A builder of laboratory dispensers needs a small geared stepper motor, with its output in line with the motor, to turn valves and syringe screws. Position is found only by counting steps, and a channel may hold still under current for hours. Technicians sometimes knock the driven parts by hand.

The channels stand in a row on existing brackets. Each bracket has a 13 mm through hole for centring and eight M2 screw holes on a 16.5 mm circle. The existing coupling takes a 6 mm shaft with a flat 0.5 mm deep, standing 19.5 mm from the bracket's mounting face. The drive cards regulate each of two phases to 0.2 A from a 4.8 V supply.

The maker is a small gear and motor shop. Its finest gear cutter is module 0.3. Its winding machine needs 0.8 mm free between neighbouring coils and fills half the winding space with copper. The motor half will also be sold ungeared in larger numbers, so it keeps the NEMA 8 face: four M2 threads on a 16 mm square, a 15 mm pilot 1.5 mm high, and a 4 mm shaft.

| Need | Target or limit |
|---|---|
| Yearly volume | 3,000 |
| Full steps per output turn | exactly 20,000 |
| Output torque before the motor slips | at least 1.0 N m |
| Torque from knocks, without damage | 5 N m |
| Load at the middle of the output shaft | 40 N across, 25 N along |
| Backlash at the output | at most 30 arcmin |
| Pitch of the row | 25 mm |
| Height over the cable outlet, without the free leads | 26 mm |
| Length behind the bracket | 95 mm |
| Mass | at most 180 g |
| Motor case, holding at full current in 40 °C air | at most 60 °C |
| Openings into the gears | none that passes a 1 mm wire |

# The design

**1. Split 20,000 steps into 200 and 100**

A hybrid motor with 50 rotor teeth and two phases makes 50 × 4 = 200 steps a turn, so the gearing must be exactly 100:1. For 1.0 N m at the output, the motor must give at least 10 N mm plus the losses. I design for 14 N mm. The 5 N m knock is the gearbox's worst load, and it sizes the last stage.

**2. Planetary gears in three stages**

An offset spur train would put the last load on one mesh. With a 12 mm wheel beside a 6 mm pinion, 5 N m puts 5,000/6 = 833 N on one tooth. At 8 mm wide and module 0.3 that bends the pinion's root at about 1,080 MPa. Planets share the load and keep the output in line.

Two stages of 10:1 would be shorter, but the suns would have six or seven teeth. A seven-tooth sun has a 1.35 mm root, and the second one would carry 0.5 N m: 16 × 500/(π × 1.35³) = 1,035 MPa in shear. Three stages of 5, 5 and 4 allow suns of 15, 15 and 20 teeth.

All three stages run in a ring of 60 teeth, so one broached barrel, 22 mm across, serves them all. The first two have three planets of 22 teeth, 3 mm wide. The last has four of 20 teeth, 8 mm wide. At 5 N m each last sun mesh carries 1,250/(3 × 4) = 104 N, and the root stress is 104/(8 × 0.3 × 0.32) = 135 MPa.

**3. Hold the last pins at both ends**

Each output pin carries 5,000/(4 × 6) = 208 N. On a plain disc, a 2 mm pin would be loaded 4.1 mm from its root: 208 × 4.1/0.785 = 1,090 MPa. It would also tilt by about 0.01 rad and throw the load onto the tooth ends. The output shaft therefore ends in a cage with two cheeks and a window for each planet. Over the 8.2 mm span the stress falls to 208 × 8.2/8/0.785 = 270 MPa.

The small carriers can use overhung pins. The second one's pins see 73 N at 1.6 mm, or 150 MPa.

**4. Needles in every planet**

A plain bore with friction of 0.12 on a 1 mm pin radius loses about 0.12 × 1 × 3/6 = 6% in each stage, which would use up most of the torque margin. Nine loose 1 mm needles fit round each 2 mm pin. I estimate 90% efficiency for the whole train.

**5. Let the middle gears float**

The two middle carriers have no bearings; their meshes centre them and even out the load. The input sun is fixed to the motor shaft and can't float, so its teeth are cut with more play. That play is divided by 20 at the output. The output planets can't float either, and are thinned by 0.03 mm.

**6. Output bearings that also locate the bracket**

Two 6 × 13 × 5 bearings sit 8.7 mm apart between centres. The front outer ring stands 0.7 mm proud and is the 13 mm pilot, so the bracket centres directly on the bearing. A shoulder and a circlip take thrust; a picked shim under the rear bearing takes up end play.

**7. Wind for a regulated driver**

A 24 ohm winding could sit straight across 4.8 V, but two phases would give off 2 × 0.2² × 24 = 1.9 W. Over 2,600 mm² of case, at 12 W/m²K, that is a rise of about 60 K. The cards regulate current, so I use 70 turns of 0.214 mm wire on each pole: 5.1 ohms a phase, 0.41 W and about 13 K.

Eight poles, 1.3 mm wide, leave 0.85 mm between coils for the winding needle, which needs 0.8. Copper fills 70 × 0.036/5.04 = 50% of the room. The air gap is 0.05 mm.

**8. Materials**

- Barrel, shaft, carriers and input sun: 42CrMo4, as sold, tempered to 30 HRC.
- Planets and the other suns: case-hardened 16MnCr5.
- Front housing and adapter: aluminium 6061. In steel they would add about 34 g and break the mass limit.
- Motor caps: aluminium A380. Stator and rotor cores: 0.35 mm electrical steel.
- Motor shaft: stainless 303, so that it doesn't short the magnet.

**Making**

- Housing, adapter, carriers and shafts are turned, then milled, drilled, broached or reamed. Pin holes are reamed in one setting.
- Suns and planets are hobbed, so the input sun needs a slim stem where the hob runs out.
- The barrel's teeth are broached right through; both end bores clear the broach.
- Caps are die-cast, laminations stamped, insulators and lead exit moulded. The ungeared range shares these tools. The caps' outsides and lead notch have draft; the caps' wells and the lead exit's hood don't yet, and need it.
- Bought: bearings, rollers, screws, shims, wave washer, circlip, magnet and label.

**Assembly**

1. Wind the epoxy-coated stator, push in the insulators and varnish. Solder on the board and leads, then slide the lead exit down over the leads.
2. Press the rotor cores up to the shaft's collar with the magnet between them, half a tooth apart. Press on the bearings.
3. Close the motor with four tie screws. Fit the input sun, its set screw and the adapter, then plug the access holes.
4. Press pins and suns into the carriers. Slide the output planets into their windows and press their pins through.
5. Fit the output shaft to the front housing with shim and circlip. Screw on the barrel.
6. Load washers, carriers and planets from the rear, greasing each stage.
7. Lower in the motor, turning it to mesh. Fit the last screws and label.

**Check against the brief**

| Target | Verdict |
|---|---|
| 20,000 steps | met: 200 × 5 × 5 × 4 |
| 1.0 N m output | to be tested; 14 N mm × 100 × 0.9 = 1.26 N m |
| 5 N m knocks | to be tested; shaft shear at the flat 16 × 5,000/(π × 5.5³) = 153 MPa, teeth and pins as above, or twice that if only two output planets share the load |
| Shaft loads | to be tested; the front bearing sees 40 × 20.25/8.7 = 93 N, and one bearing takes the 25 N along |
| 30 arcmin | to be tested; estimate 23, of which the last stage's teeth give (0.040 + 0.014)/2/6 = 0.0045 rad, or 15.5 arcmin |
| 25 mm pitch | met: 22.1 mm over the label |
| 26 mm height | met: 23.4 mm over the lead exit |
| 95 mm length | met: 56 + 27.5 = 83.5 mm |
| 180 g | to be weighed; estimate 154 g |
| 60 °C case | to be tested in a full row, where neighbours hinder cooling; estimate 53 °C for one alone |
| No 1 mm opening to the gears | not shown yet: the parts list says only 686, and must call for shielded 686ZZ bearings; spigots and plugs close the rest |
| 3,000 a year | not costed; the dies and moulds are shared with the ungeared motors |
| Bracket and coupling | met: 13 mm pilot, eight M2 on 16.5 mm; 6 mm shaft, 0.5 mm flat, 19.5 mm out |
| NEMA 8 face | met: four M2 on a 16 mm square, pilot 15 × 1.5 mm, 4 mm shaft |

**Weak spots still open**

- The motor must never go straight across 4.8 V: 4.8/5.1 = 0.94 A would overheat it. The blank label must say so.
- A knock that turns the motor loses the step count, and the channel must then find its zero again. Nothing senses this, so I must ask the buyer how a channel will notice.
- Fits can use up to 0.045 of the 0.05 mm air gap; the shaft's bend under magnetic side pull must still be worked out against the rest. The stator's drawing holds the stack to half a sheet, or some rotors would rub on a cap.
- The front bearing's shoulder is only 0.25 mm thick over the four barrel screw threads. They must move 0.2 mm back, which makes it 0.45.
- Eight M2 screws at 650 N and friction of 0.15 slip at about 6.4 N m, so the bracket joint has little in hand. The buyer has yet to confirm that tightening.
- The rear cap's centre hole leaves the motor shaft's end open to view, though not the gears.

design.py (build123d, millimetres) builds the pieces and their assembly, and ends with product, the parts list, where each made piece names the folder of its shop programs. Its other words: bodies: what moves as one, the first standing still; joins: how the copies of a body hold; joints: a tree, each at 0 in the pose drawn; flexible: thin and springy; couples: gears, screws, belts and cables; order: each copy with the way it comes from, and how far; show: about six seconds of the product at work; stands: false if it is held, hung or bolted down; mounted: what a wall, door or bench holds; planet: wheels on a carrier; in_place: wound, tied or threaded where it sits; yearly: how many are made in a year; spec: the ratings, loads, sizes and flows of such a product; harnesses: wires and cables with their ends, holds and runs, cut to length; fills: oil, gas, sand, potting or vacuum in a vessel, not drawn; tolerances: datums, sizes and fits that matter, by piece. Part 1 of 2:

FILE: design.py
"""NEMA 8 hybrid stepper motor with a three-stage 100:1 planetary gearbox.

Each piece is built about its own z axis. Sizes that end in _AT are stations on the
common axis, from the motor's face toward the output. Angles run from the side to the top.
"""
from math import acos, cos, degrees, pi, radians, sin, sqrt, tan

from build123d import *


EDGE = 0.2  # broken edges
LEAD = 0.3  # lead-in of fits
CORNER = 0.5  # inside corners of castings, slots and the board
SLIP = 0.02  # a hair off the adapter's neck, over the planets' tips and between a bearing's rings
REGISTER = 0.005  # off a spigot that centres one piece in the next
TIGHT = 0.01  # interference of a press fit
BEARING_GRIP = 0.002  # on a journal; more would take up a miniature bearing's play
RING_GAP = 0.06  # between the two rings of a bearing
M2, M2_PITCH, M2_CLEAR = 2, 0.4, 2.2
M25, M25_PITCH, M25_CLEAR = 2.5, 0.45, 2.9

# Gears, 5 x 5 x 4 = 100
MODULE, PRESSURE_ANGLE = 0.3, 20
THINNING = 0.01  # off each tooth, held to 0.003 and gauged over pins after hardening; flanks run true to 0.01
LAST_THINNING = 0.03  # the output planets can't float, and may run 0.055 off centre in the ring
RING_TEETH, SUN_TEETH, PLANET_TEETH, LAST_SUN_TEETH, LAST_PLANET_TEETH = 60, 15, 22, 20, 20
SUN_SHIFT = 0.55  # brings the second sun out to its planets
INPUT_SHIFT = 0.35  # the input sun can't float, and may run 0.1 off centre
LAST_SUN_SHIFT = 0.12  # the third sun floats and meshes closer, for under 25 arcmin of backlash at the output
SUN_STEP = 0.15  # ground off a sun's tips where it is pressed into its carrier, up to a shoulder
RING_BORE = 17.5  # shortened tips clear the planets' roots
ORBIT = MODULE * (RING_TEETH - PLANET_TEETH) / 2
LAST_ORBIT = MODULE * (RING_TEETH - LAST_PLANET_TEETH) / 2
PLANETS, LAST_PLANETS = 3, 4
PLANET_W, LAST_PLANET_W = 3, 8
TOOTH_RELIEF = 0.15  # a planet's tooth ends lie back, so that only its hub touches the carrier
PIN_HOLE, PIN_TIGHT, PIN_L, LAST_PIN_L = 2, 0.008, 5, 11.8  # bearing rollers of a plus gauge, pressed in flush
PIN_D = PIN_HOLE + PIN_TIGHT
NEEDLES, NEEDLE_D, NEEDLE_PLAY = 9, 1, 0.004  # a full ring of loose needles in each planet, for 90% efficiency
PLANET_BORE = PIN_D + 2 * NEEDLE_D + NEEDLE_PLAY
CARRIER_D, CARRIER_T = 17, 2.2
FLOAT = 0.1  # each side of a planet
CAGE_BACK, CAGE_FRONT = 1.5, 2.6  # the two cheeks of the output carrier, which hold both ends of its pins
WINDOW_W, WINDOW_L, WINDOW_CORNER = 8, LAST_PLANET_W + 2 * FLOAT, 1
CAGE_L = CAGE_BACK + WINDOW_L + CAGE_FRONT
PIN_STOP_D = 1.8  # the unreamed end of each hole stops an output pin
SUN_HOLE = 7  # in cage and washers: it passes the suns and covers the needles' ends
WASHER_OD, WASHER_T = 17.3, 0.3  # centred by the ring's tooth tips
SUN_L = CARRIER_T + WASHER_T + PLANET_W
LAST_SUN_L = CARRIER_T + WASHER_T + FLOAT + CAGE_BACK + LAST_PLANET_W

# Gearbox shell
BODY_D = 22
FLANGE_T, NECK_L, BARREL_L, RIM_T = 3, 10, 40, 3
FLANGE_CORNERS = 28.5  # turned diameter across the square's corners
FLUTE_D, FLUTE_CIRCLE, FLUTE_SINK = 4, 22.9, 0.3  # screw flutes, as wide as the end mill
REAR_SPIGOT_D, REAR_SPIGOT_L = 18.8, 4.8
NOSE_L = 0.7  # keeps the first washer within the ring teeth
FRONT_SPIGOT_D, FRONT_SPIGOT_L = 19.6, 10
SPIGOT_GAP = 0.2  # to the ends of the ring teeth
THROUGH_BORE = 11.5
SCREW_INSET, SINK_D = 2.8, 5.2
SPIGOT_SINK_D = 3.1  # lets the heads seat in the barrel alone
SUNK_HEAD_D, SUNK_RIM, BARREL_SCREW_L = 4.7, 0.25, 5  # ISO 7046 M2.5, head 1.5 high at most
PAN_HEAD_D, PAN_HEAD_H, ADAPTER_SCREW_L, TIE_SCREW_L = 3.5, 1.3, 5, 23  # JIS B 1111 M2
PLUG_AT, PLUG_ANGLE, PLUG_PROUD, SET_SCREW_L = 5.3, 115, 0.6, 3
PLUG_THREAD = SET_SCREW_L - PLUG_PROUD  # each plug seats at the end of its thread
MOUNT_HOLES, MOUNT_CIRCLE, MOUNT_THREAD, MOUNT_DEPTH = 8, 16.5, 4, 5.2  # M2 in the output face
LABEL_AT, LABEL_W, LABEL_T, LABEL_CORNER = 35, 15, 0.08, 1.5
LABEL_FROM = 78
LABEL_WRAP = 110

# Output
SHAFT_D, SHAFT_OUT = 6, 19.5
FLAT_DEPTH, FLAT_L, FLAT_ANGLE = 0.5, 15, 125
BEARING_OD, BEARING_W = 13, 5  # 686
BEARING_SEAT, JOURNAL_D, SHOULDER_D = BEARING_OD - TIGHT, SHAFT_D + BEARING_GRIP, 8
BEARING_PROUD = 0.7  # the front bearing's outer ring is pressed in, and is the mounting pilot
SHIM_OD, SHIM_T = 12.9, 0.3  # under the rear bearing, picked from 0.1 to 0.7 to take up the end play
SLIP_SEAT_L = BEARING_W + SHIM_T  # the rear bearing slides in, already on its shaft
CLIP_T, GROOVE_D, GROOVE_W = 0.7, 5.7, 0.8  # DIN 471 for a 6 mm shaft
CLIP_TURN = 250

# Motor shell
FRAME, FRAME_CORNER = 20, 2
HOLE_SQUARE, PILOT_D, PILOT_H = 16, 15, 1.5  # NEMA 8 face
PILOT_RECESS = PILOT_H + 0.5
SHEET, STATOR_SHEETS, CORE_SHEETS = 0.35, 40, 15
FRONT_CAP_L, STATOR_L, REAR_CAP_L = 5.5, STATOR_SHEETS * SHEET, 8
MARK_W, MARK_DEPTH = 0.7, 0.2  # a notch in each sheet; each lies a quarter turn from the last
DIE_BREAK = 0.02  # the broken half of each sheet's punched edge lies back
HEAD_ROOM, HEAD_SINK = 2.5, 1.7  # radius and depth of the rear cap's cut corners
DRAFT, CORE_DRAFT, NOTCH_DRAFT = 1, 2, 3
WELL_AF, WELL_CORNER, FRONT_WELL, REAR_WELL = 18.2, 1.5, 4, 5.5  # eight-sided room for the coil ends
BOSS_H = 0.7  # each bearing boss enters the stator's bore
FRONT_HOLE, REAR_HOLE = 6.5, 4.5

# Stator, windings and rotor
POLES, POLE_TEETH, ROTOR_TEETH = 8, 5, 50
STATOR_BORE, AIR_GAP, YOKE_AF = 11.2, 0.05, 18
POLE_W, SHOE_BACK, MOUTH_W = 1.3, 6.2, 1.25
TOOTH_GAP, TOOTH_DEPTH = 0.43, 0.3
SLOT_COAT = 0.1
NEEDLE_LANE = 0.85  # stays free between two coils, for the winding needle
COIL_FROM, COIL_END = SHOE_BACK + SLOT_COAT, YOKE_AF / 2 - SLOT_COAT
VOLTS, AMPS = 4.8, 0.2  # the driver chops its supply down to this current
TURNS = 70  # on each pole, for 14 N mm and more
WIRE_D, PHASE_OHMS = 0.214, 5.1
POLE_PITCH = 360 / POLES
PHASE_TURNS = (POLE_PITCH, 2 * POLE_PITCH)  # the first pole of phases A and B
PHASE_ENDS, TAIL_RADIUS, TAIL_PROUD = (-18, 72), 7.9, 0.5  # from there to its two tails, which run straight on through the board
TAIL_ANGLES = [turn + end for turn in PHASE_TURNS for end in PHASE_ENDS]
INSULATOR_ID, INSULATOR_H, BOARD_SEAT_D, BOARD_SEAT_H = 11.4, 3, 12.5, 0.4
WEDGE_W, WEDGE_T, WEDGE_L, WEDGE_RADIUS = 1, 0.8, 1.5, 6.2
LEDGE_W, LEDGE_RADIUS = 0.6, 7.2
ROTOR_D = STATOR_BORE - 2 * AIR_GAP - TIGHT  # a core swells on its seat
CORE_L, CORE_BORE = CORE_SHEETS * SHEET, 5
MAGNET_OD, MAGNET_ID, MAGNET_T = 10.8, 5.7, 1.5
CORE_STOP_D, CORE_STOP_L = 5.6, MAGNET_T + 0.04  # each core is pressed up to this collar, which spares the magnet
ABUTMENT_D = 4.9  # backs the bearings, and passes through the cores
MOTOR_SHAFT_D, MOTOR_SHAFT_OUT, MOTOR_FLAT_L = 4, 11.5, 8
MOTOR_JOURNAL_D = MOTOR_SHAFT_D + BEARING_GRIP
RELIEF_D, RELIEF_W = 3.8, 0.8  # the wheel runs out here, between the journal and the sun's seat
MOTOR_BEARING_OD, MOTOR_BEARING_W = 8, 3  # MR84
BEARING_SETBACK = 2.5  # from the stack to each motor bearing
WAVE_OD, WAVE_ID, WAVE_T, WAVE_H = 7.8, 6.2, 0.1, 0.65  # squeezed from 0.9
WAVE_SHIM_T = 0.3  # picked from 0.05 to 0.8, to set the wave washer's height within 0.05
FRONT_SEAT = BEARING_SETBACK + MOTOR_BEARING_W
REAR_SEAT = FRONT_SEAT + WAVE_H + WAVE_SHIM_T
HUB_AT, HUB_D, HUB_L = 2.5, 9, 6
SLEEVE_D, SLEEVE_END, STEM_D = 6, 10.5, 3.9  # a 25 mm hob runs out over stem and sleeve
HUB_BORE_L = MOTOR_SHAFT_OUT - HUB_AT  # the input sun seats on the end of the motor shaft

# Board and leads
BOARD_OD, BOARD_ID, BOARD_T, TAB_W, TAB_TOP = 17.8, 12.7, 0.8, 8.2, 10.5
PAD_HEIGHT, PAD_HOLE, TAIL_HOLE = 9.3, 0.6, 0.45
EXIT_W, EXIT_L, EXIT_H = 14, 5, 2.4
PANEL_W, PANEL_H, PANEL_DEPTH = 3.4, 1.6, 0.2  # sunk in each end of the lead exit
EXIT_NECK_W, EXIT_WALL, EXIT_FLOOR, EXIT_ROOF = 10.2, 0.8, 8.5, 11.1
RAILS_W, RAIL_TOP, EXIT_PLAY = 11.8, 8.6, 0.05  # two tapered rails slide under the lips of the cap's notch
EXIT_NECK_L = EXIT_L - EDGE
EXIT_TOP = FRAME / 2 + EXIT_H
LEAD_HOLE, LEAD_PITCH = 0.75, 2  # each hole pinches the insulation of its AWG28 lead
LEAD_GRIP = 12.3  # from the axis
LEAD_BACK = INSULATOR_H - 0.2  # from the stack
LEADS = [("B2", "blue"), ("A2", "green"), ("B1", "red"), ("A1", "black")]
LEAD_X = [(i - 1.5) * LEAD_PITCH for i in range(len(LEADS))]
LEAD_LEAN = (12, 15, 14, 13)
LEAD_L, LEAD_RISE, LEAD_BOW = 300, 55, 48

# Stations
STATOR_AT = -FRONT_CAP_L - STATOR_L
MAGNET_AT = STATOR_AT + (STATOR_L - MAGNET_T) / 2
MOTOR_SHAFT_AT = STATOR_AT - FRONT_SEAT
MOTOR_SHAFT_L = MOTOR_SHAFT_OUT - MOTOR_SHAFT_AT
COLLAR_END = MOTOR_BEARING_W + STATOR_L + 2 * BEARING_SETBACK
JOURNAL_END = COLLAR_END + MOTOR_BEARING_W + 1
CORE_STOP_FROM = FRONT_SEAT + (STATOR_L - CORE_STOP_L) / 2
CORE_STOP_END = CORE_STOP_FROM + CORE_STOP_L
BARREL_AT = FLANGE_T + NECK_L
NOSE_AT = BARREL_AT + REAR_SPIGOT_L
ADAPTER_L = NOSE_AT + NOSE_L
RING_FROM, RING_END = REAR_SPIGOT_L + SPIGOT_GAP, BARREL_L - FRONT_SPIGOT_L - SPIGOT_GAP
HOUSING_AT = BARREL_AT + BARREL_L - FRONT_SPIGOT_L
HOUSING_L = FRONT_SPIGOT_L + RIM_T
FACE_AT = HOUSING_AT + HOUSING_L
STAGE_L = SUN_L + 2 * FLOAT
WASHER_AT = [ADAPTER_L + i * STAGE_L for i in range(3)]
PLANET_AT = [at + WASHER_T + FLOAT + cheek for at, cheek in zip(WASHER_AT, (0, 0, CAGE_BACK + FLOAT))]
CARRIER_AT = [at + PLANET_W + FLOAT for at in PLANET_AT[:2]] + [PLANET_AT[2] - FLOAT - CAGE_BACK]
INPUT_SUN_L = PLANET_AT[0] + PLANET_W - 3 * FLOAT - HUB_AT
CLIP_AT = FACE_AT + BEARING_PROUD
SHAFT_L = FACE_AT + SHAFT_OUT - CARRIER_AT[2]
SHOULDER_END = HOUSING_AT - CARRIER_AT[2]
GROOVE_END = CLIP_AT + CLIP_T - CARRIER_AT[2]

UP = (Align.CENTER, Align.CENTER, Align.MIN)
DOWN = (Align.CENTER, Align.CENTER, Align.MAX)
QUARTERS = (0, 90, 180, 270)
PLUG_ANGLES = (PLUG_ANGLE, PLUG_ANGLE + 180)
SUN_TURN, LAST_SUN_TURN = 180 / SUN_TEETH, 180 / LAST_SUN_TEETH  # a gap faces each planet
HUB_ANGLE = PLUG_ANGLE - SUN_TURN
MOUNT_ANGLES = [(i + 0.5) * 360 / MOUNT_HOLES for i in range(MOUNT_HOLES)]


def polar(radius, angle):
    return radius * cos(radians(angle)), radius * sin(radians(angle))


def radial(radius, z, angles):
    """Places on a cylinder, each with its z axis pointing outward."""
    return [Rot(Z=a) * Pos(radius, 0, z) * Rot(Y=90) for a in angles]


def rims(builder, *places):
    """The circular edges about the z axis at each (diameter, z)."""
    return [e for e in builder.edges().filter_by(GeomType.CIRCLE) for d, z in places
            if abs(2 * e.radius - d) < 1e-4 and (e.arc_center - (0, 0, z)).length < 1e-4]


def disc(d, start, end, mode=Mode.ADD):
    with Locations((0, 0, start)):
        Cylinder(d / 2, end - start, align=UP, mode=mode)


def bore(d, start, end):
    disc(d, start, end, Mode.SUBTRACT)


def barrel_screw_holes(spigot, z):
    with Locations(radial(spigot / 2, z, QUARTERS)):
        CounterSinkHole(M25 / 2, SPIGOT_SINK_D / 2, BARREL_SCREW_L, 90)


def pin_hole(depth):
    bore(PIN_HOLE, 0, depth)
    Cone((PIN_HOLE + EDGE) / 2, (PIN_HOLE - EDGE) / 2, EDGE, align=UP, mode=Mode.SUBTRACT)


def pin_places(radius, count):
    return [polar(radius, i * 360 / count) for i in range(count)]


def hub_d(teeth):
    """A planet's flat face, just inside its tooth roots."""
    return MODULE * (teeth - 3)


def tip_d(teeth, shift=0):
    return MODULE * (teeth + 2 + 2 * shift)


def flank(teeth, shift=0, thinning=THINNING, addendum=MODULE, dedendum=1.25 * MODULE, steps=2):
    """(radius, angle from the tooth's middle) along an involute, from root to tip."""
    pitch, out = MODULE * teeth / 2, MODULE * shift
    base = pitch * cos(radians(PRESSURE_ANGLE))
    root, tip = pitch + out - dedendum, pitch + out + addendum

    def involute(r):
        roll = acos(min(1, base / r))
        return tan(roll) - roll

    thickness = pi * MODULE / 2 + 2 * out * tan(radians(PRESSURE_ANGLE)) - thinning
    start = max(root, base)
    radii = [root] * (root < base) + [start + (tip - start) * i / steps for i in range(steps + 1)]
    return [(r, degrees(thickness / (2 * pitch) + involute(pitch) - involute(r))) for r in radii]


def ring_flank(steps=2):
    return flank(RING_TEETH, 0, -THINNING, 1.25 * MODULE, (MODULE * RING_TEETH - RING_BORE) / 2, steps)


def spline_flank(teeth, shift, steps=2):
    """A carrier's toothed hole is tight on its sun's tips and flanks, and clear of the roots."""
    return flank(teeth, shift - TIGHT / MODULE, THINNING, MODULE - SUN_STEP, MODULE, steps)


def toothed(teeth, side, turn=0):
    """The section of a gear, with a tooth at the angle turn."""
    with BuildSketch() as section:
        with BuildLine():
            for i in range(teeth):
                at = turn + i * 360 / teeth
                for hand in (-1, 1):
                    points = [polar(r, at + hand * a) for r, a in side]
                    ThreePointArc(points[-3:])
                    if len(points) > 3:
                        Line(points[:2])
                (root, foot), (tip, land) = side[0], side[-1]
                CenterArc((0, 0), tip, at - land, 2 * land)
                CenterArc((0, 0), root, at + foot, 360 / teeth - 2 * foot)
        make_face()
    return section.sketch


# ---------------------------------------------------------------- gearbox

def make_barrel():
    with BuildPart() as barrel:
        disc(BODY_D, 0, BARREL_L)
        bore(REAR_SPIGOT_D, 0, RING_FROM)
        bore(FRONT_SPIGOT_D, RING_END, BARREL_L)
        bore(RING_BORE - EDGE, 0, BARREL_L)
        chamfer(rims(barrel, (RING_BORE - EDGE, RING_FROM), (RING_BORE - EDGE, RING_END)), LEAD + EDGE / 2)
        chamfer(rims(barrel, (BODY_D, 0), (BODY_D, BARREL_L)), EDGE / 2)
        chamfer(rims(barrel, (REAR_SPIGOT_D, 0), (FRONT_SPIGOT_D, BARREL_L)), EDGE)
        extrude(toothed(RING_TEETH, ring_flank()), BARREL_L, mode=Mode.SUBTRACT)
        for z in (SCREW_INSET, BARREL_L - SCREW_INSET):
            with Locations(radial(BODY_D / 2, z, QUARTERS)):
                CounterSinkHole(M25_CLEAR / 2, SINK_D / 2, BARREL_SCREW_L, 90)
    return barrel.part


def make_front_housing():
    with BuildPart() as housing:
        disc(FRONT_SPIGOT_D - REGISTER, 0, FRONT_SPIGOT_L)
        disc(BODY_D, FRONT_SPIGOT_L, HOUSING_L)
        bore(THROUGH_BORE, 0, HOUSING_L)
        bore(BEARING_OD, 0, SLIP_SEAT_L)
        bore(BEARING_SEAT, HOUSING_L + BEARING_PROUD - BEARING_W, HOUSING_L)
        chamfer(rims(housing, (FRONT_SPIGOT_D - REGISTER, 0)), LEAD)
        chamfer(rims(housing, (BODY_D, HOUSING_L), (BEARING_OD, 0), (BEARING_SEAT, HOUSING_L)), EDGE)
        barrel_screw_holes(FRONT_SPIGOT_D, FRONT_SPIGOT_L - SCREW_INSET)
        with Locations([polar(MOUNT_CIRCLE / 2, a) for a in MOUNT_ANGLES]):
            bore(M2, HOUSING_L - MOUNT_THREAD, HOUSING_L)
            bore(M2 - M2_PITCH, HOUSING_L - MOUNT_DEPTH, HOUSING_L)
    return housing.part


def make_adapter():
    with BuildPart() as adapter:
        disc(FLANGE_CORNERS, 0, FLANGE_T)
        chamfer(adapter.edges().filter_by(GeomType.CIRCLE), LEAD)
        Box(BODY_D, BODY_D, FLANGE_T, align=UP, mode=Mode.INTERSECT)
        disc(BODY_D - SLIP, FLANGE_T, BARREL_AT)
        disc(REAR_SPIGOT_D - REGISTER, BARREL_AT, NOSE_AT)
        disc(CARRIER_D, NOSE_AT, ADAPTER_L)
        bore(THROUGH_BORE, 0, ADAPTER_L)
        bore(PILOT_D, 0, PILOT_RECESS)
        chamfer(rims(adapter, (REAR_SPIGOT_D - REGISTER, NOSE_AT), (PILOT_D, 0)), LEAD)
        with PolarLocations(FLUTE_CIRCLE / 2, 4, 45):
            bore(FLUTE_D, FLANGE_T - FLUTE_SINK, BARREL_AT)
        with GridLocations(HOLE_SQUARE, HOLE_SQUARE, 2, 2):
            bore(M2_CLEAR, 0, FLANGE_T)
        barrel_screw_holes(REAR_SPIGOT_D, BARREL_AT + SCREW_INSET)
        with Locations(radial(0, PLUG_AT, PLUG_ANGLES)):  # a key reaches the sun's set screw here
            bore(M2 - M2_PITCH, 0, BODY_D / 2)
            bore(M2, BODY_D / 2 - PLUG_THREAD, BODY_D / 2)
    return adapter.part


def make_output_shaft():
    with BuildPart() as windows:  # one for each planet
        with Locations((0, 0, CAGE_BACK)):
            Box(BODY_D, WINDOW_W, WINDOW_L, align=UP)
            Box(WINDOW_W, BODY_D, WINDOW_L, align=UP)
        fillet(windows.edges().filter_by(Plane.XY), WINDOW_CORNER)
    with BuildPart() as shaft:
        disc(CARRIER_D, 0, CAGE_L)
        disc(SHOULDER_D, CAGE_L, SHOULDER_END)
        disc(JOURNAL_D, SHOULDER_END, GROOVE_END)
        disc(SHAFT_D - REGISTER, GROOVE_END, SHAFT_L)
        chamfer(rims(shaft, (SHAFT_D - REGISTER, SHAFT_L)), LEAD)
        chamfer(rims(shaft, (CARRIER_D, 0), (CARRIER_D, CAGE_L)), EDGE)
        fillet(rims(shaft, (SHOULDER_D, CAGE_L)), EDGE)
        for z in (SHOULDER_END, GROOVE_END - GROOVE_W):  # grinding relief, circlip groove
            with BuildSketch(Plane.XY.offset(z)):
                Circle(JOURNAL_D / 2)
                Circle(GROOVE_D / 2, mode=Mode.SUBTRACT)
            extrude(amount=GROOVE_W, mode=Mode.SUBTRACT)
        with Locations(radial(SHAFT_D / 2 - FLAT_DEPTH, SHAFT_L - FLAT_L / 2, [FLAT_ANGLE])):
            Box(FLAT_L, SHAFT_D, SHAFT_D, align=UP, mode=Mode.SUBTRACT)
        bore(SUN_HOLE, 0, CAGE_BACK + WINDOW_L)
        add(windows.part, mode=Mode.SUBTRACT)
        with PolarLocations(LAST_ORBIT, LAST_PLANETS):
            bore(PIN_STOP_D, 0, CAGE_L)
            pin_hole(LAST_PIN_L)
    return shaft.part


def make_carrier(teeth, shift=0):
    with BuildPart() as carrier:
        disc(CARRIER_D, 0, CARRIER_T)
        chamfer(carrier.edges().filter_by(GeomType.CIRCLE), EDGE)
        extrude(toothed(teeth, spline_flank(teeth, shift), 180 / teeth), CARRIER_T, mode=Mode.SUBTRACT)
        with PolarLocations(ORBIT, PLANETS):
            pin_hole(CARRIER_T)
    return carrier.part


def make_sun(teeth, length, shift=0):
    tip = tip_d(teeth, shift)
    with BuildPart() as sun:
        disc(tip - 2 * SUN_STEP, 0, CARRIER_T)
        disc(tip, CARRIER_T, length)
        chamfer(rims(sun, (tip - 2 * SUN_STEP, 0)), EDGE)
        chamfer(rims(sun, (tip, length)), LEAD)
        extrude(toothed(teeth, flank(teeth, shift)), length, mode=Mode.INTERSECT)
    return sun.part


def make_planet(teeth, width, thinning=THINNING):
    hub, blank = hub_d(teeth) / 2, tip_d(teeth) / 2 + SLIP
    with BuildPart() as planet:
        with BuildSketch(Plane.XZ):
            Polygon((PLANET_BORE / 2, 0), (hub, 0), (blank, TOOTH_RELIEF), (blank, width - TOOTH_RELIEF), (hub, width),
                    (PLANET_BORE / 2, width), align=None)
        revolve()
        chamfer(rims(planet, (PLANET_BORE, 0), (PLANET_BORE, width)), EDGE / 2)
        extrude(toothed(teeth, flank(teeth, 0, thinning)), width, mode=Mode.INTERSECT)
    return planet.part


def make_thrust_washer():
    return make_ring(SUN_HOLE, WASHER_OD, WASHER_T)


def make_input_sun():
    tip = tip_d(SUN_TEETH, INPUT_SHIFT)
    with BuildPart() as sun:
        disc(tip, INPUT_SUN_L - PLANET_W, INPUT_SUN_L)
        chamfer(rims(sun, (tip, INPUT_SUN_L)), LEAD)
        extrude(toothed(SUN_TEETH, flank(SUN_TEETH, INPUT_SHIFT)), INPUT_SUN_L, mode=Mode.INTERSECT)
        disc(STEM_D, SLEEVE_END, INPUT_SUN_L - PLANET_W)
        disc(SLEEVE_D, HUB_L, SLEEVE_END)
        disc(HUB_D, 0, HUB_L)
        bore(MOTOR_SHAFT_D, 0, HUB_BORE_L)
        chamfer(rims(sun, (HUB_D, 0), (HUB_D, HUB_L), (MOTOR_SHAFT_D, 0)), LEAD)
        with Locations(radial(0, PLUG_AT - HUB_AT, [HUB_ANGLE])):
            bore(M2, 0, HUB_D / 2)
    return sun.part


# ---------------------------------------------------------------- motor

def octagon(across, corner=0):
    """A flat faces each pole."""
    with BuildSketch() as section:
        RegularPolygon(across / 2, POLES, major_radius=False, rotation=POLE_PITCH / 2)
        if corner:
            fillet(section.vertices(), corner)
    return section.sketch


def cap_outside(length):
    with BuildPart() as block:
        with BuildSketch():
            RectangleRounded(FRAME, FRAME, FRAME_CORNER)
        extrude(amount=length)
        draft(block.faces().filter_by(Axis.Z, reverse=True), Plane.XY, DRAFT)
    return block.part


def cap_shell(length, well, seat):
    """What both caps share; z = 0 lies on the stack."""
    outside = cap_outside(length)
    with BuildPart() as cap:
        add(outside)
        extrude(octagon(WELL_AF, WELL_CORNER), well, mode=Mode.SUBTRACT)
        disc(STATOR_BORE - REGISTER, -BOSS_H, well)
        bore(MOTOR_BEARING_OD, -BOSS_H, seat)
        chamfer(rims(cap, (STATOR_BORE - REGISTER, -BOSS_H), (MOTOR_BEARING_OD, -BOSS_H)), EDGE)
    return cap.part


def make_front_cap():
    shell = cap_shell(FRONT_CAP_L, FRONT_WELL, FRONT_SEAT)
    with BuildPart() as cap:
        add(shell)
        disc(PILOT_D - REGISTER, FRONT_CAP_L, FRONT_CAP_L + PILOT_H)
        bore(FRONT_HOLE, 0, FRONT_CAP_L + PILOT_H)
        with GridLocations(HOLE_SQUARE, HOLE_SQUARE, 2, 2):  # tie screws from behind, adapter screws from ahead
            bore(M2, 0, FRONT_CAP_L)
    return cap.part


def exit_notch(play=EXIT_PLAY):
    """A T-slot, open toward the stack."""
    with BuildPart() as notch:
        with BuildSketch():
            with Locations((0, RAIL_TOP)):
                Rectangle(EXIT_NECK_W, EXIT_H, align=(Align.CENTER, Align.MIN))
                Rectangle(RAILS_W, EXIT_H, align=(Align.CENTER, Align.MAX))
            offset(amount=play + EXIT_L * tan(radians(NOTCH_DRAFT)), kind=Kind.INTERSECTION)
        extrude(amount=EXIT_L)
        draft(notch.faces().filter_by(Axis.Z, reverse=True), Plane.XY, NOTCH_DRAFT)
    return notch.part


def make_rear_cap():
    shell, notch = cap_shell(REAR_CAP_L, REAR_WELL, REAR_SEAT), exit_notch()
    with BuildPart() as cap:
        add(shell)
        with BuildSketch(Plane.XY.offset(REAR_CAP_L - HEAD_SINK)):
            with GridLocations(HOLE_SQUARE + 2 * HEAD_ROOM, HOLE_SQUARE + 2 * HEAD_ROOM, 2, 2):
                RectangleRounded(4 * HEAD_ROOM, 4 * HEAD_ROOM, HEAD_ROOM)
        extrude(amount=HEAD_SINK, mode=Mode.SUBTRACT)
        fillet(cap.edges().group_by(Axis.Z)[-1], EDGE)
        add(notch, mode=Mode.SUBTRACT)
        bore(REAR_HOLE, 0, REAR_CAP_L)
        with GridLocations(HOLE_SQUARE, HOLE_SQUARE, 2, 2):
            bore(M2_CLEAR, 0, REAR_CAP_L)
    return cap.part


def make_stator(bore_d=STATOR_BORE):
    gaps = [pole * POLE_PITCH + (i - POLE_TEETH / 2) * 360 / ROTOR_TEETH for pole in range(POLES) for i in range(1, POLE_TEETH)]
    yoke, shoes = octagon(YOKE_AF, CORNER), octagon(2 * SHOE_BACK)
    with BuildSketch() as poles:
        add(shoes)
        with PolarLocations(0, POLES):
            Rectangle(YOKE_AF / 2 + EDGE, POLE_W, align=(Align.MIN, Align.CENTER))
        with PolarLocations(0, POLES, POLE_PITCH / 2):
            Rectangle(YOKE_AF / 2, MOUTH_W, align=(Align.MIN, Align.CENTER), mode=Mode.SUBTRACT)
        Circle(bore_d / 2, mode=Mode.SUBTRACT)
        with Locations([Rot(Z=a) * Pos(STATOR_BORE / 2, 0) for a in gaps]):
            SlotOverall(2 * TOOTH_DEPTH, TOOTH_GAP, mode=Mode.SUBTRACT)
    with BuildPart() as stator:
        with BuildSketch():
            RectangleRounded(FRAME, FRAME, FRAME_CORNER)
            add(yoke, mode=Mode.SUBTRACT)
            add(poles.sketch)
            with GridLocations(HOLE_SQUARE, HOLE_SQUARE, 2, 2):
                Circle(M2_CLEAR / 2, mode=Mode.SUBTRACT)
        extrude(amount=STATOR_L)
        with BuildSketch(*[Plane.XY.offset(i * SHEET) for i in range(STATOR_SHEETS)]):
            RectangleRounded(FRAME, FRAME, FRAME_CORNER)
            offset(amount=-DIE_BREAK, mode=Mode.SUBTRACT)
        extrude(amount=SHEET / 2, mode=Mode.SUBTRACT)
        with Locations([Rot(Z=90 * i) * Pos(FRAME / 2, 0, i * SHEET) for i in range(STATOR_SHEETS)]):
            Box(2 * MARK_DEPTH, MARK_W, SHEET, align=UP, mode=Mode.SUBTRACT)
    return stator.part


def make_insulator():
    """A sleeve that keeps the coil ends off the bearing boss; the rear one carries the board."""
    height = INSULATOR_H + BOARD_SEAT_H
    with BuildPart() as insulator:
        extrude(octagon(2 * COIL_FROM), INSULATOR_H)
        disc(BOARD_SEAT_D, INSULATOR_H, height)
        with PolarLocations(0, POLES, POLE_PITCH / 2):  # ledges for the board, between the coils
            Box(LEDGE_RADIUS, LEDGE_W, INSULATOR_H, align=(Align.MIN, Align.CENTER, Align.MIN))
        Cone(INSULATOR_ID / 2, INSULATOR_ID / 2 - height * tan(radians(DRAFT / 2)), height, align=UP, mode=Mode.SUBTRACT)
        with PolarLocations(WEDGE_RADIUS, POLES, POLE_PITCH / 2):  # wedges locate it in the slots' mouths
            Box(WEDGE_T, WEDGE_W, WEDGE_L, align=DOWN)
    return insulator.part


def strand(*points):
    """A run of the winding wire, straight or through a middle point."""
    path = Edge.make_three_point_arc(*points) if len(points) == 3 else Edge.make_line(*points)
    with BuildPart() as wire:
        with BuildSketch(Plane(path @ 0, z_dir=path % 0)):
            Circle(WIRE_D / 2)
        sweep(path=path)
    return wire.part


def coil_build(radius):
    """The layers on a pole deepen outward, up to the needle's lane."""
    half = radians(POLE_PITCH / 2)
    return radius * tan(half) - NEEDLE_LANE / 2 / cos(half) - POLE_W / 2 - SLOT_COAT


def make_winding():
    """One phase, wound through from tail to tail; z = 0 is the stack's rear face. Each coil is the room that its turns fill."""
    eye_l, eye_w, depth, build = STATOR_L + 2 * SLOT_COAT, POLE_W + 2 * SLOT_COAT, COIL_END - COIL_FROM, coil_build(COIL_FROM)
    with BuildPart() as coil:
        with BuildSketch():
            RectangleRounded(eye_l + 2 * build, eye_w + 2 * build, build)
        extrude(amount=depth)
        draft(coil.faces().filter_by(Axis.Z, reverse=True), Plane.XY, -POLE_PITCH / 2)
        Box(eye_l, eye_w, depth, align=UP, mode=Mode.SUBTRACT)
    radii = [COIL_END - (1 + 2 * i) * WIRE_D for i in range(3)]  # each link arches over the other phase's coil, at the front
    link = strand(*[(*polar(r, -i * POLE_PITCH), -STATOR_L - coil_build(r) - lift * WIRE_D)
                    for i, (r, lift) in enumerate(zip(radii, (-1, 4, -1)))])
    tails = [strand((*polar(TAIL_RADIUS, a), 0), (*polar(TAIL_RADIUS, a), INSULATOR_H + BOARD_T + TAIL_PROUD)) for a in PHASE_ENDS]
    with BuildPart() as winding:
        with Locations(radial(COIL_FROM, -STATOR_L / 2, QUARTERS)):
            add(coil.part)
        add([Rot(Z=-a) * link for a in QUARTERS[:-1]])
        add(tails)
    return winding.part


def make_board():
    with BuildPart() as board:
        with BuildSketch() as outline:
            Circle(BOARD_OD / 2)
            Rectangle(TAB_W, TAB_TOP, align=(Align.CENTER, Align.MIN))
            fillet(outline.vertices().filter_by(lambda v: v.Y > BOARD_ID / 2), CORNER)
            Circle(BOARD_ID / 2, mode=Mode.SUBTRACT)
            with Locations([(x, PAD_HEIGHT) for x in LEAD_X]):
                Circle(PAD_HOLE / 2, mode=Mode.SUBTRACT)
            with Locations([polar(TAIL_RADIUS, a) for a in TAIL_ANGLES]):
                Circle(TAIL_HOLE / 2, mode=Mode.SUBTRACT)
        extrude(amount=BOARD_T)
    return board.part


def make_lead_exit():
    """A hood over the board's tab; z runs up from the motor's axis, y back from the stack."""
    slot = Rot(Z=180) * Rot(X=90) * exit_notch(play=0)
    with BuildPart() as foot:
        with Locations((0, EXIT_L / 2, FRAME / 2)):
            Box(EXIT_W, EXIT_NECK_L, FRAME / 2 - RAIL_TOP + EXIT_WALL, align=DOWN)
        add(slot, mode=Mode.INTERSECT)
        extrude(Plane.XZ * octagon(WELL_AF), EXIT_WALL - EXIT_L, mode=Mode.SUBTRACT)  # clears the coil ends
    with BuildPart() as hood:
        with Locations((0, EXIT_L / 2, FRAME / 2)):
            Box(EXIT_W, EXIT_L, EXIT_H, align=UP)
        fillet(hood.edges().filter_by(Axis.Z) + hood.edges().group_by(Axis.Z)[-1], LEAD)
        with Locations((0, EXIT_L / 2, EXIT_TOP)), GridLocations(EXIT_W, 0, 2, 1):
            Box(2 * PANEL_DEPTH, PANEL_W, PANEL_H, align=DOWN, mode=Mode.SUBTRACT)
        add(foot.part)
        with Locations((0, EXIT_L / 2, EXIT_FLOOR)):
            Box(EXIT_NECK_W - 2 * EXIT_WALL, EXIT_L - 2 * EXIT_WALL, EXIT_ROOF - EXIT_FLOOR, align=UP, mode=Mode.SUBTRACT)
            Box(EXIT_NECK_W - 2 * EXIT_WALL, EXIT_L, EXIT_H, align=DOWN, mode=Mode.SUBTRACT)
        with Locations([(x, LEAD_BACK, EXIT_TOP) for x in LEAD_X]):
            CounterSinkHole(LEAD_HOLE / 2, LEAD_HOLE / 2 + EXIT_TOP - LEAD_GRIP, EXIT_TOP - EXIT_ROOF, 90)
    return hood.part


def make_rotor_core(stock=0):
    with BuildPart() as core:
        with BuildSketch():
            Circle((ROTOR_D + stock) / 2)
            Circle((CORE_BORE - stock) / 2, mode=Mode.SUBTRACT)
            with PolarLocations(ROTOR_D / 2, ROTOR_TEETH, 180 / ROTOR_TEETH):
                SlotOverall(2 * TOOTH_DEPTH, TOOTH_GAP, mode=Mode.SUBTRACT)
        extrude(amount=CORE_L)
    return core.part


def make_motor_shaft():
    seat, end = CORE_BORE + TIGHT, MOTOR_SHAFT_D - REGISTER
    with BuildPart() as shaft:
        disc(MOTOR_JOURNAL_D, 0, JOURNAL_END)
        disc(RELIEF_D, JOURNAL_END, JOURNAL_END + RELIEF_W)
        disc(end, JOURNAL_END + RELIEF_W, MOTOR_SHAFT_L)
        disc(ABUTMENT_D, MOTOR_BEARING_W, COLLAR_END)
        disc(seat, CORE_STOP_FROM - CORE_L, CORE_STOP_END + CORE_L)
        with Locations(Pos(Z=CORE_STOP_END + CORE_L), Pos(Z=CORE_STOP_FROM - CORE_L) * Rot(Y=180)):  # lead-ins for the cores
            Cone(seat / 2, ABUTMENT_D / 2, LEAD, align=UP)
        disc(CORE_STOP_D, CORE_STOP_FROM, CORE_STOP_END)
        chamfer(rims(shaft, (MOTOR_JOURNAL_D, 0), (end, MOTOR_SHAFT_L)), LEAD)
        with Locations(radial(MOTOR_SHAFT_D / 2 - FLAT_DEPTH, MOTOR_SHAFT_L - MOTOR_FLAT_L / 2, [0])):
            Box(MOTOR_FLAT_L, MOTOR_SHAFT_D, MOTOR_SHAFT_D, align=UP, mode=Mode.SUBTRACT)
    return shaft.part


# ---------------------------------------------------------------- bought parts

def make_ring(inner, outer, width):
    """A washer, shim or ring magnet."""
    with BuildPart() as ring:
        disc(outer, 0, width)
        bore(inner, 0, width)
    return ring.part


def make_bearing(d, od, width, land):
    race = land - EDGE  # balls and shields are drawn as part of the outer ring
    with BuildPart() as inner:
        disc(race, 0, width)
        disc(land, 0, width / 3)
        disc(land, 2 * width / 3, width)
        bore(d, 0, width)
        chamfer(rims(inner, (d, 0), (d, width)), EDGE / 2)
    with BuildPart() as outer:
        disc(od, 0, width)
        bore(race + RING_GAP, 0, width)
        bore(land + RING_GAP, 0, width / 3 + SLIP)
        bore(land + RING_GAP, 2 * width / 3 - SLIP, width)
        chamfer(rims(outer, (od, 0), (od, width)), EDGE)
    return inner.part, outer.part


def make_pin(length):
    with BuildPart() as pin:
        disc(PIN_D, 0, length)
        chamfer(pin.edges().filter_by(GeomType.CIRCLE), EDGE / 2)
    return pin.part


def make_needles(length):
    """A planet's loose needles, drawn as one piece with the grease between them."""
    pitch = PIN_D + NEEDLE_D + NEEDLE_PLAY / 2
    grease = make_ring(pitch - LEAD, pitch + LEAD, length)
    with BuildPart() as needles:
        add(grease)
        with PolarLocations(pitch / 2, NEEDLES):
            disc(NEEDLE_D, 0, length)
    return needles.part


def cross_recess(span, depth, wing):
    with BuildPart() as recess:
        with BuildSketch():
            Rectangle(span, wing)
            Rectangle(wing, span)
            Rectangle(2 * wing, 2 * wing, rotation=45)
        extrude(amount=-depth)
        Cone(wing * 0.8, span / 2, depth, align=DOWN, mode=Mode.INTERSECT)
    return recess.part


def make_barrel_screw():
    recess = cross_recess(span=2.7, depth=1.4, wing=0.6)
    with BuildPart() as screw:
        disc(SUNK_HEAD_D, -SUNK_RIM, 0)
        with Locations((0, 0, -SUNK_RIM)):
            Cone(M25 / 2, SUNK_HEAD_D / 2, (SUNK_HEAD_D - M25) / 2, align=DOWN)
        disc(M25, -BARREL_SCREW_L, 0)
        chamfer(rims(screw, (M25, -BARREL_SCREW_L)), EDGE)
        add(recess, mode=Mode.SUBTRACT)
    return screw.part


def make_pan_screw(length):
    recess = cross_recess(span=2.2, depth=1, wing=0.5)
    with BuildPart() as screw:
        disc(PAN_HEAD_D, 0, PAN_HEAD_H)
        fillet(rims(screw, (PAN_HEAD_D, PAN_HEAD_H)), PAN_HEAD_H * 0.6)
        disc(M2, -length, 0)
        chamfer(rims(screw, (M2, -length)), EDGE)
        add(Pos(Z=PAN_HEAD_H) * recess, mode=Mode.SUBTRACT)
    return screw.part


def make_set_screw(key=0.9, socket=0.8):
    with BuildPart() as screw:
        disc(M2, -SET_SCREW_L, 0)
        chamfer(screw.edges().filter_by(GeomType.CIRCLE), EDGE)
        with BuildSketch():
            RegularPolygon(key / 2, 6, major_radius=False)
        extrude(amount=-socket, mode=Mode.SUBTRACT)
    return screw.part


def make_circlip(back=1.3, lug=2.7, lug_w=2.4, gap=1.5, eye=1.2):
    inner, across = GROOVE_D / 2, (gap + lug_w) / 2
    with BuildPart() as clip:
        with BuildSketch() as flat:
            with Locations((0, 0.2 * back)):  # off centre: the ring thins toward its lugs
                Circle(inner + 0.8 * back)
            Rectangle(gap + 2 * lug_w, SHAFT_D, align=(Align.CENTER, Align.MAX))
            Circle(inner + lug, mode=Mode.INTERSECT)
            Circle(inner, mode=Mode.SUBTRACT)
            Rectangle(gap, SHAFT_D, align=(Align.CENTER, Align.MAX), mode=Mode.SUBTRACT)
            fillet(flat.vertices(), EDGE)
            with Locations((0, -sqrt((inner + lug - eye) ** 2 - across**2))), GridLocations(2 * across, 0, 2, 1):
                Circle(eye / 2, mode=Mode.SUBTRACT)
        extrude(amount=CLIP_T)
    return clip.part


def make_wave_washer(waves=3):
    rise = (WAVE_H - WAVE_T) / 2
    edges = [Edge.make_spline([(*polar(d / 2, a), rise * (1 + cos(radians(waves * a)))) for a in range(0, 360, 10)],
                              periodic=True) for d in (WAVE_ID, WAVE_OD)]
    with BuildPart() as washer:
        extrude(Face.make_surface_from_curves(*edges), WAVE_T, dir=(0, 0, 1))
    return washer.part


def make_label():
    with BuildPart() as label:
        disc(BODY_D + 2 * LABEL_T, -LABEL_W, LABEL_W)
        bore(BODY_D, -LABEL_W, LABEL_W)
        with BuildSketch(Plane.XZ):
            RectangleRounded(BODY_D * sin(radians(LABEL_WRAP / 2)), LABEL_W, LABEL_CORNER)
        extrude(amount=-BODY_D, mode=Mode.INTERSECT)
    return label.part


# ---------------------------------------------------------------- assembly

AXIS_Z = BODY_D / 2
AXIS = Location(Plane((0, 0, AXIS_Z), x_dir=(0, -1, 0), z_dir=(-1, 0, 0)))
BACKWARD = Rot(Y=180)


def at(station, turn=0):
    return AXIS * Pos(Z=station) * Rot(Z=turn)


def orbit(station, radius=ORBIT, count=PLANETS):
    return [at(station) * place for place in PolarLocations(radius, count)]


def corners(station):
    return [at(station) * place for place in GridLocations(HOLE_SQUARE, HOLE_SQUARE, 2, 2)]

PLANET_PLACES = orbit(PLANET_AT[0]) + orbit(PLANET_AT[1])
LAST_PLANET_PLACES = orbit(PLANET_AT[2], LAST_ORBIT, LAST_PLANETS)
BARREL_SCREW_AT = (BARREL_AT + BARREL_L - SCREW_INSET, BARREL_AT + SCREW_INSET)
HEAD_RADIUS = BODY_D / 2 - (SINK_D - SUNK_HEAD_D) / 2 + SUNK_RIM
BEARING_AT = (HOUSING_AT, CLIP_AT - BEARING_W)
MOTOR_BEARING_AT = (MOTOR_SHAFT_AT + COLLAR_END, MOTOR_SHAFT_AT)
SET_SCREW_TOP = MOTOR_SHAFT_D / 2 - FLAT_DEPTH + SET_SCREW_L

if __name__ == "__main__":
    planet = make_planet(PLANET_TEETH, PLANET_W)
    last_planet = make_planet(LAST_PLANET_TEETH, LAST_PLANET_W, LAST_THINNING)
    pin, last_pin = make_pin(PIN_L), make_pin(LAST_PIN_L)
    needles, last_needles = make_needles(PLANET_W), make_needles(LAST_PLANET_W - EDGE)
    washer = make_thrust_washer()
    inner, outer = make_bearing(SHAFT_D, BEARING_OD, BEARING_W, land=8.2)
    motor_inner, motor_outer = make_bearing(MOTOR_SHAFT_D, MOTOR_BEARING_OD, MOTOR_BEARING_W, land=5.2)
    barrel_screw, set_screw = make_barrel_screw(), make_set_screw()
    adapter_screw, tie_screw = make_pan_screw(ADAPTER_SCREW_L), make_pan_screw(TIE_SCREW_L)
    insulator, winding, core = make_insulator(), make_winding(), make_rotor_core()
    assembly = Compound(children=[
        at(HOUSING_AT) * make_front_housing(),  # Front housing-1
        at(BARREL_AT) * make_barrel(),  # Ring gear barrel-1
        at(0) * make_adapter(),  # Adapter-1
        *[AXIS * p * barrel_screw for s in BARREL_SCREW_AT for p in radial(HEAD_RADIUS, s, QUARTERS)],  # Barrel screw
        *[p * adapter_screw for p in corners(FLANGE_T - FLUTE_SINK)],  # Adapter screw
        *[AXIS * p * set_screw for p in radial(BODY_D / 2 + PLUG_PROUD, PLUG_AT, PLUG_ANGLES)],  # Access screw
        at(LABEL_AT, LABEL_FROM + LABEL_WRAP / 2 - 90) * make_label(),  # Label-1
        at(CARRIER_AT[2]) * make_output_shaft(),  # Output shaft-1
        *[at(s) * inner for s in BEARING_AT],  # Output bearing inner
        *[at(s) * outer for s in BEARING_AT],  # Output bearing outer
        at(HOUSING_AT + BEARING_W) * make_ring(THROUGH_BORE, SHIM_OD, SHIM_T),  # Shim-1
        at(CLIP_AT, CLIP_TURN) * make_circlip(),  # Circlip-1
        at(CARRIER_AT[0]) * make_carrier(SUN_TEETH, SUN_SHIFT),  # First carrier-1
        at(CARRIER_AT[1]) * make_carrier(LAST_SUN_TEETH, LAST_SUN_SHIFT),  # Second carrier-1
        at(HUB_AT, SUN_TURN) * make_input_sun(),  # Input sun gear-1
        at(CARRIER_AT[0], SUN_TURN) * make_sun(SUN_TEETH, SUN_L, SUN_SHIFT),  # Second sun gear-1
        at(CARRIER_AT[1], LAST_SUN_TURN) * make_sun(LAST_SUN_TEETH, LAST_SUN_L, LAST_SUN_SHIFT),  # Third sun gear-1
        *[p * planet for p in PLANET_PLACES],  # Planet gear
        *[p * last_planet for p in LAST_PLANET_PLACES],  # Output planet gear
        *[p * needles for p in PLANET_PLACES],  # Planet needle bearing
        *[p * Pos(Z=EDGE / 2) * last_needles for p in LAST_PLANET_PLACES],  # Output needle bearing
        *[p * pin for s in CARRIER_AT[:2] for p in orbit(s + CARRIER_T - PIN_L)],  # Planet pin
        *[p * last_pin for p in orbit(CARRIER_AT[2], LAST_ORBIT, LAST_PLANETS)],  # Output pin
        *[at(s) * washer for s in WASHER_AT],  # Thrust washer
        AXIS * radial(SET_SCREW_TOP, PLUG_AT, [PLUG_ANGLE])[0] * set_screw,  # Set screw-1
        at(-FRONT_CAP_L) * make_front_cap(),  # Front cap-1
        at(STATOR_AT) * make_stator(),  # Stator-1
        at(STATOR_AT) * BACKWARD * make_rear_cap(),  # Rear cap-1
        *[p * BACKWARD * tie_screw for p in corners(STATOR_AT - REAR_CAP_L + HEAD_SINK)],  # Tie screw
        at(-FRONT_CAP_L) * insulator,  # Insulator-1
        at(STATOR_AT) * BACKWARD * insulator,  # Insulator-2
        *[at(STATOR_AT) * BACKWARD * Rot(Z=turn) * winding for turn in PHASE_TURNS],  # Phase winding
        at(STATOR_AT - INSULATOR_H) * BACKWARD * make_board(),  # Junction board-1
        Pos(-STATOR_AT, 0, AXIS_Z) * Rot(Z=-90) * make_lead_exit(),  # Lead exit-1
        at(MOTOR_SHAFT_AT, PLUG_ANGLE) * make_motor_shaft(),  # Motor shaft-1
        at(MOTOR_SHAFT_AT + CORE_STOP_END) * core,  # Rotor core-1
        at(MOTOR_SHAFT_AT + CORE_STOP_FROM - CORE_L, 180 / ROTOR_TEETH) * core,  # Rotor core-2
        at(MAGNET_AT) * make_ring(MAGNET_ID, MAGNET_OD, MAGNET_T),  # Magnet-1
        *[at(s) * motor_inner for s in MOTOR_BEARING_AT],  # Motor bearing inner
        *[at(s) * motor_outer for s in MOTOR_BEARING_AT],  # Motor bearing outer
        at(MOTOR_SHAFT_AT - WAVE_H) * make_wave_washer(),  # Wave washer-1
        at(STATOR_AT - REAR_SEAT) * make_ring(WAVE_ID, WAVE_OD, WAVE_SHIM_T),  # Preload shim-1
    ])


def copies(piece, last, first=1):
    return [f"{piece}-{i}" for i in range(first, last + 1)]


def put(names, way, travel):
    return {"put": [names] if isinstance(names, str) else names, "from": way, "travel": travel}


def put_radially(names, angles):
    return [put(name, [0, -cos(radians(a)), sin(radians(a))], 10) for name, a in zip(names, angles)]


def made(folder, material, finish):
    return {"folder": folder, "material": material, "finish": finish}


def rollers(name, gauge="0/-2"):
    return {"bought": f"{name}, grade G2, gauge {gauge} um", "material": "hardened steel, 60 HRC", "finish": "ground steel"}


def screw(name, finish, d, pitch, length, start=0):
    return {"bought": name, "material": "steel", "finish": finish,
            "threads": [{"male": True, "d": d, "pitch": pitch, "from": [0, 0, -start], "to": [0, 0, -length]}]}


def hinge(name, on, place):
    return {"name": name, "type": "hinge", "on": on, "moves": name, "at": list(place.position), "axis": AHEAD}


def fit(d, z, size, centre=(0, 0), position=0.012):
    return {"at": [*centre, z], "d": d, "size": size, "position": position}


def level(x, z, place=0.03):
    return {"at": [x, 0, z], "place": place}


def drawing(face, register, *features):
    """Tolerances from the face that a piece seats on and the round that centres it, which as a datum has no position."""
    datum = {key: register[key] for key in ("at", "d", "size")}
    return {"general": "ISO 2768-fH", "datums": [face, [datum["d"] / 2, 0, datum["at"][2]]], "features": [datum, *features]}


def lead(i):
    """One lead, from its pad through the lead exit and on toward the driver."""
    (net, colour), x, y, up = LEADS[i], LEAD_BACK - STATOR_AT, LEAD_X[i], [0, 0, 1]
    lean, inside = LEAD_LEAN[i], round(LEAD_GRIP - PAD_HEIGHT - 1, 1)
    centre = Vector(x, AXIS_Z + EXIT_TOP) + polar(LEAD_RISE, 90 + lean) + polar(LEAD_BOW, lean)
    bow = [[p.X, y, p.Y] for p in (centre + polar(LEAD_BOW, a) for a in (180 + lean, *range(180, -1, -10)))]
    end = [centre.X + LEAD_BOW, y, centre.Y - (LEAD_L - LEAD_RISE - LEAD_BOW * radians(180 + lean))]
    return {"name": f"Lead {colour}", "after": "Junction board-1",
            "ends": {"pad": {"board": "Junction board-1", "ref": f"J{i + 1}", "out": up},
                     "driver": {"by": "open", "at": end, "out": up}},
            "holds": {"exit": {"by": "Lead exit-1", "at": [x, y, AXIS_Z + LEAD_GRIP], "along": up, "after": "Lead exit-1"}},
            "runs": [["pad", inside, "exit"], {"via": ["exit", LEAD_L, *bow, "driver"], "dressed": True}],
            "wires": [[net, "pad.1", "driver.1", f"AWG28 {colour}", AMPS]]}


AHEAD, BEHIND = [-1, 0, 0], [1, 0, 0]
GEAR_STEEL, CASE_STEEL = "alloy steel 42CrMo4", "case-hardening steel 16MnCr5"  # the first as sold, tempered to 30 HRC
PLANET_COPIES = copies("Planet gear", 2 * PLANETS) + copies("Output planet gear", LAST_PLANETS)
PIN_COPIES = copies("Planet pin", 2 * PLANETS) + copies("Output pin", LAST_PLANETS)
NEEDLE_COPIES = copies("Planet needle bearing", 2 * PLANETS) + copies("Output needle bearing", LAST_PLANETS)
INSULATORS, WINDINGS = copies("Insulator", 2), copies("Phase winding", 2)
STAGES = [0] * PLANETS + [1] * PLANETS + [2] * LAST_PLANETS
PLANET_BODIES = [f"planet {i + 1}" for i in range(len(STAGES))]
LOADED = [f"@{body}" for body in PLANET_BODIES]
SHAFTS = ["rotor", "first carrier", "second carrier", "output"]
SUNS = ["Input sun gear-1", "Second sun gear-1", "Third sun gear-1"]
CARRIERS = ["First carrier-1", "Second carrier-1", "Output shaft-1"]
STAGE_TEETH = [(SUN_TEETH, PLANET_TEETH)] * 2 + [(LAST_SUN_TEETH, LAST_PLANET_TEETH)]
CAP_FITS = [FRAME / 2 - 0.5, 0, 0], fit(STATOR_BORE - REGISTER, 1, "js7"), fit(MOTOR_BEARING_OD, BEARING_SETBACK, "H6")

product = {
    "name": "NEMA 8 stepper motor with 100:1 planetary gearbox",
    "yearly": 3000,
    "pieces": {
        "Front housing": made("front_housing", "aluminium 6061-T6", "anodised aluminium"),
        "Ring gear barrel": made("barrel", GEAR_STEEL, "#a69a92 nickel"),
        "Adapter": made("adapter", "aluminium 6061-T6", "anodised aluminium"),
        "Output shaft": made("output_shaft", GEAR_STEEL, "ground steel"),
        "First carrier": made("first_carrier", GEAR_STEEL, "steel"),
        "Second carrier": made("second_carrier", GEAR_STEEL, "steel"),
        "Input sun gear": made("input_sun", GEAR_STEEL, "steel"),
        "Second sun gear": made("second_sun", CASE_STEEL, "steel"),
        "Third sun gear": made("third_sun", CASE_STEEL, "steel"),
        "Planet gear": made("planet", CASE_STEEL, "steel"),
        "Output planet gear": made("output_planet", CASE_STEEL, "steel"),
        "Thrust washer": made("thrust_washer", "spring steel", "steel"),
        "Front cap": made("front_cap", "aluminium A380", "#23242f paint"),
        "Rear cap": made("rear_cap", "aluminium A380", "#23242f paint"),
        "Stator": made("stator", "electrical steel M270-35A", "#302e33 paint"),
        "Insulator": made("insulator", "PA6", "#e6dcb8 plastic"),
        "Phase winding": made("winding", "copper winding", "copper"),
        "Junction board": made("board", "FR4", "green plastic"),
        "Lead exit": made("lead_exit", "PA6", "#cbb780 translucent plastic"),
        "Motor shaft": made("motor_shaft", "stainless steel 303", "stainless steel"),
        "Rotor core": made("rotor_core", "electrical steel M270-35A", "steel"),
        "Magnet": {"bought": "ring magnet 10.8 x 5.7 x 1.5, magnetised along, neodymium N45SH",
                   "material": "neodymium magnet", "finish": "nickel", "grams": 0.7},
        "Output bearing inner": {"bought": "BEARING 686"},
        "Output bearing outer": {"bought": "BEARING 686"},
        "Motor bearing inner": {"bought": "ball bearing MR84ZZ 4 x 8 x 3", "material": "bearing steel", "finish": "steel"},
        "Motor bearing outer": {"bought": "ball bearing MR84ZZ 4 x 8 x 3", "material": "bearing steel", "finish": "steel"},
        "Wave washer": {"bought": "wave spring washer for bearing MR84, 7.8 x 6.2 x 0.1, 0.9 free, 5 N at 0.6",
                        "material": "spring steel", "finish": "bright steel", "flexible": True},
        "Planet pin": rollers("needle roller 2 x 5", "+8/+6"),
        "Output pin": rollers("needle roller 2 x 11.8", "+8/+6"),
        "Planet needle bearing": rollers("set of 9 loose needle rollers 1 x 3"),
        "Output needle bearing": rollers("set of 9 loose needle rollers 1 x 7.8"),
        "Shim": {"bought": "shim ring 11.5 x 12.9 x 0.3, steel", "material": "steel strip, cold rolled", "finish": "steel"},
        "Preload shim": {"bought": "shim ring 6.2 x 7.8 x 0.3, steel", "material": "steel strip, cold rolled", "finish": "steel"},
        "Circlip": {"bought": "shaft circlip DIN 471 6 x 0.7, groove 5.7 x 0.8",
                    "material": "spring steel", "finish": "blackened steel", "flexible": True},
        "Barrel screw": screw("countersunk cross-recess screw ISO 7046 M2.5x5, thread lock", "blackened steel",
                              M25, M25_PITCH, BARREL_SCREW_L, SUNK_RIM + (SUNK_HEAD_D - M25) / 2),
        "Adapter screw": screw("pan head cross-recess screw JIS B 1111 M2x5, thread lock", "blackened steel",
                               M2, M2_PITCH, ADAPTER_SCREW_L),
        "Tie screw": screw("pan head cross-recess screw JIS B 1111 M2x23, made to length, thread lock", "zinc steel",
                           M2, M2_PITCH, TIE_SCREW_L),
        "Set screw": {"bought": "ISO4026 M2x3, thread lock", "finish": "blackened steel"},
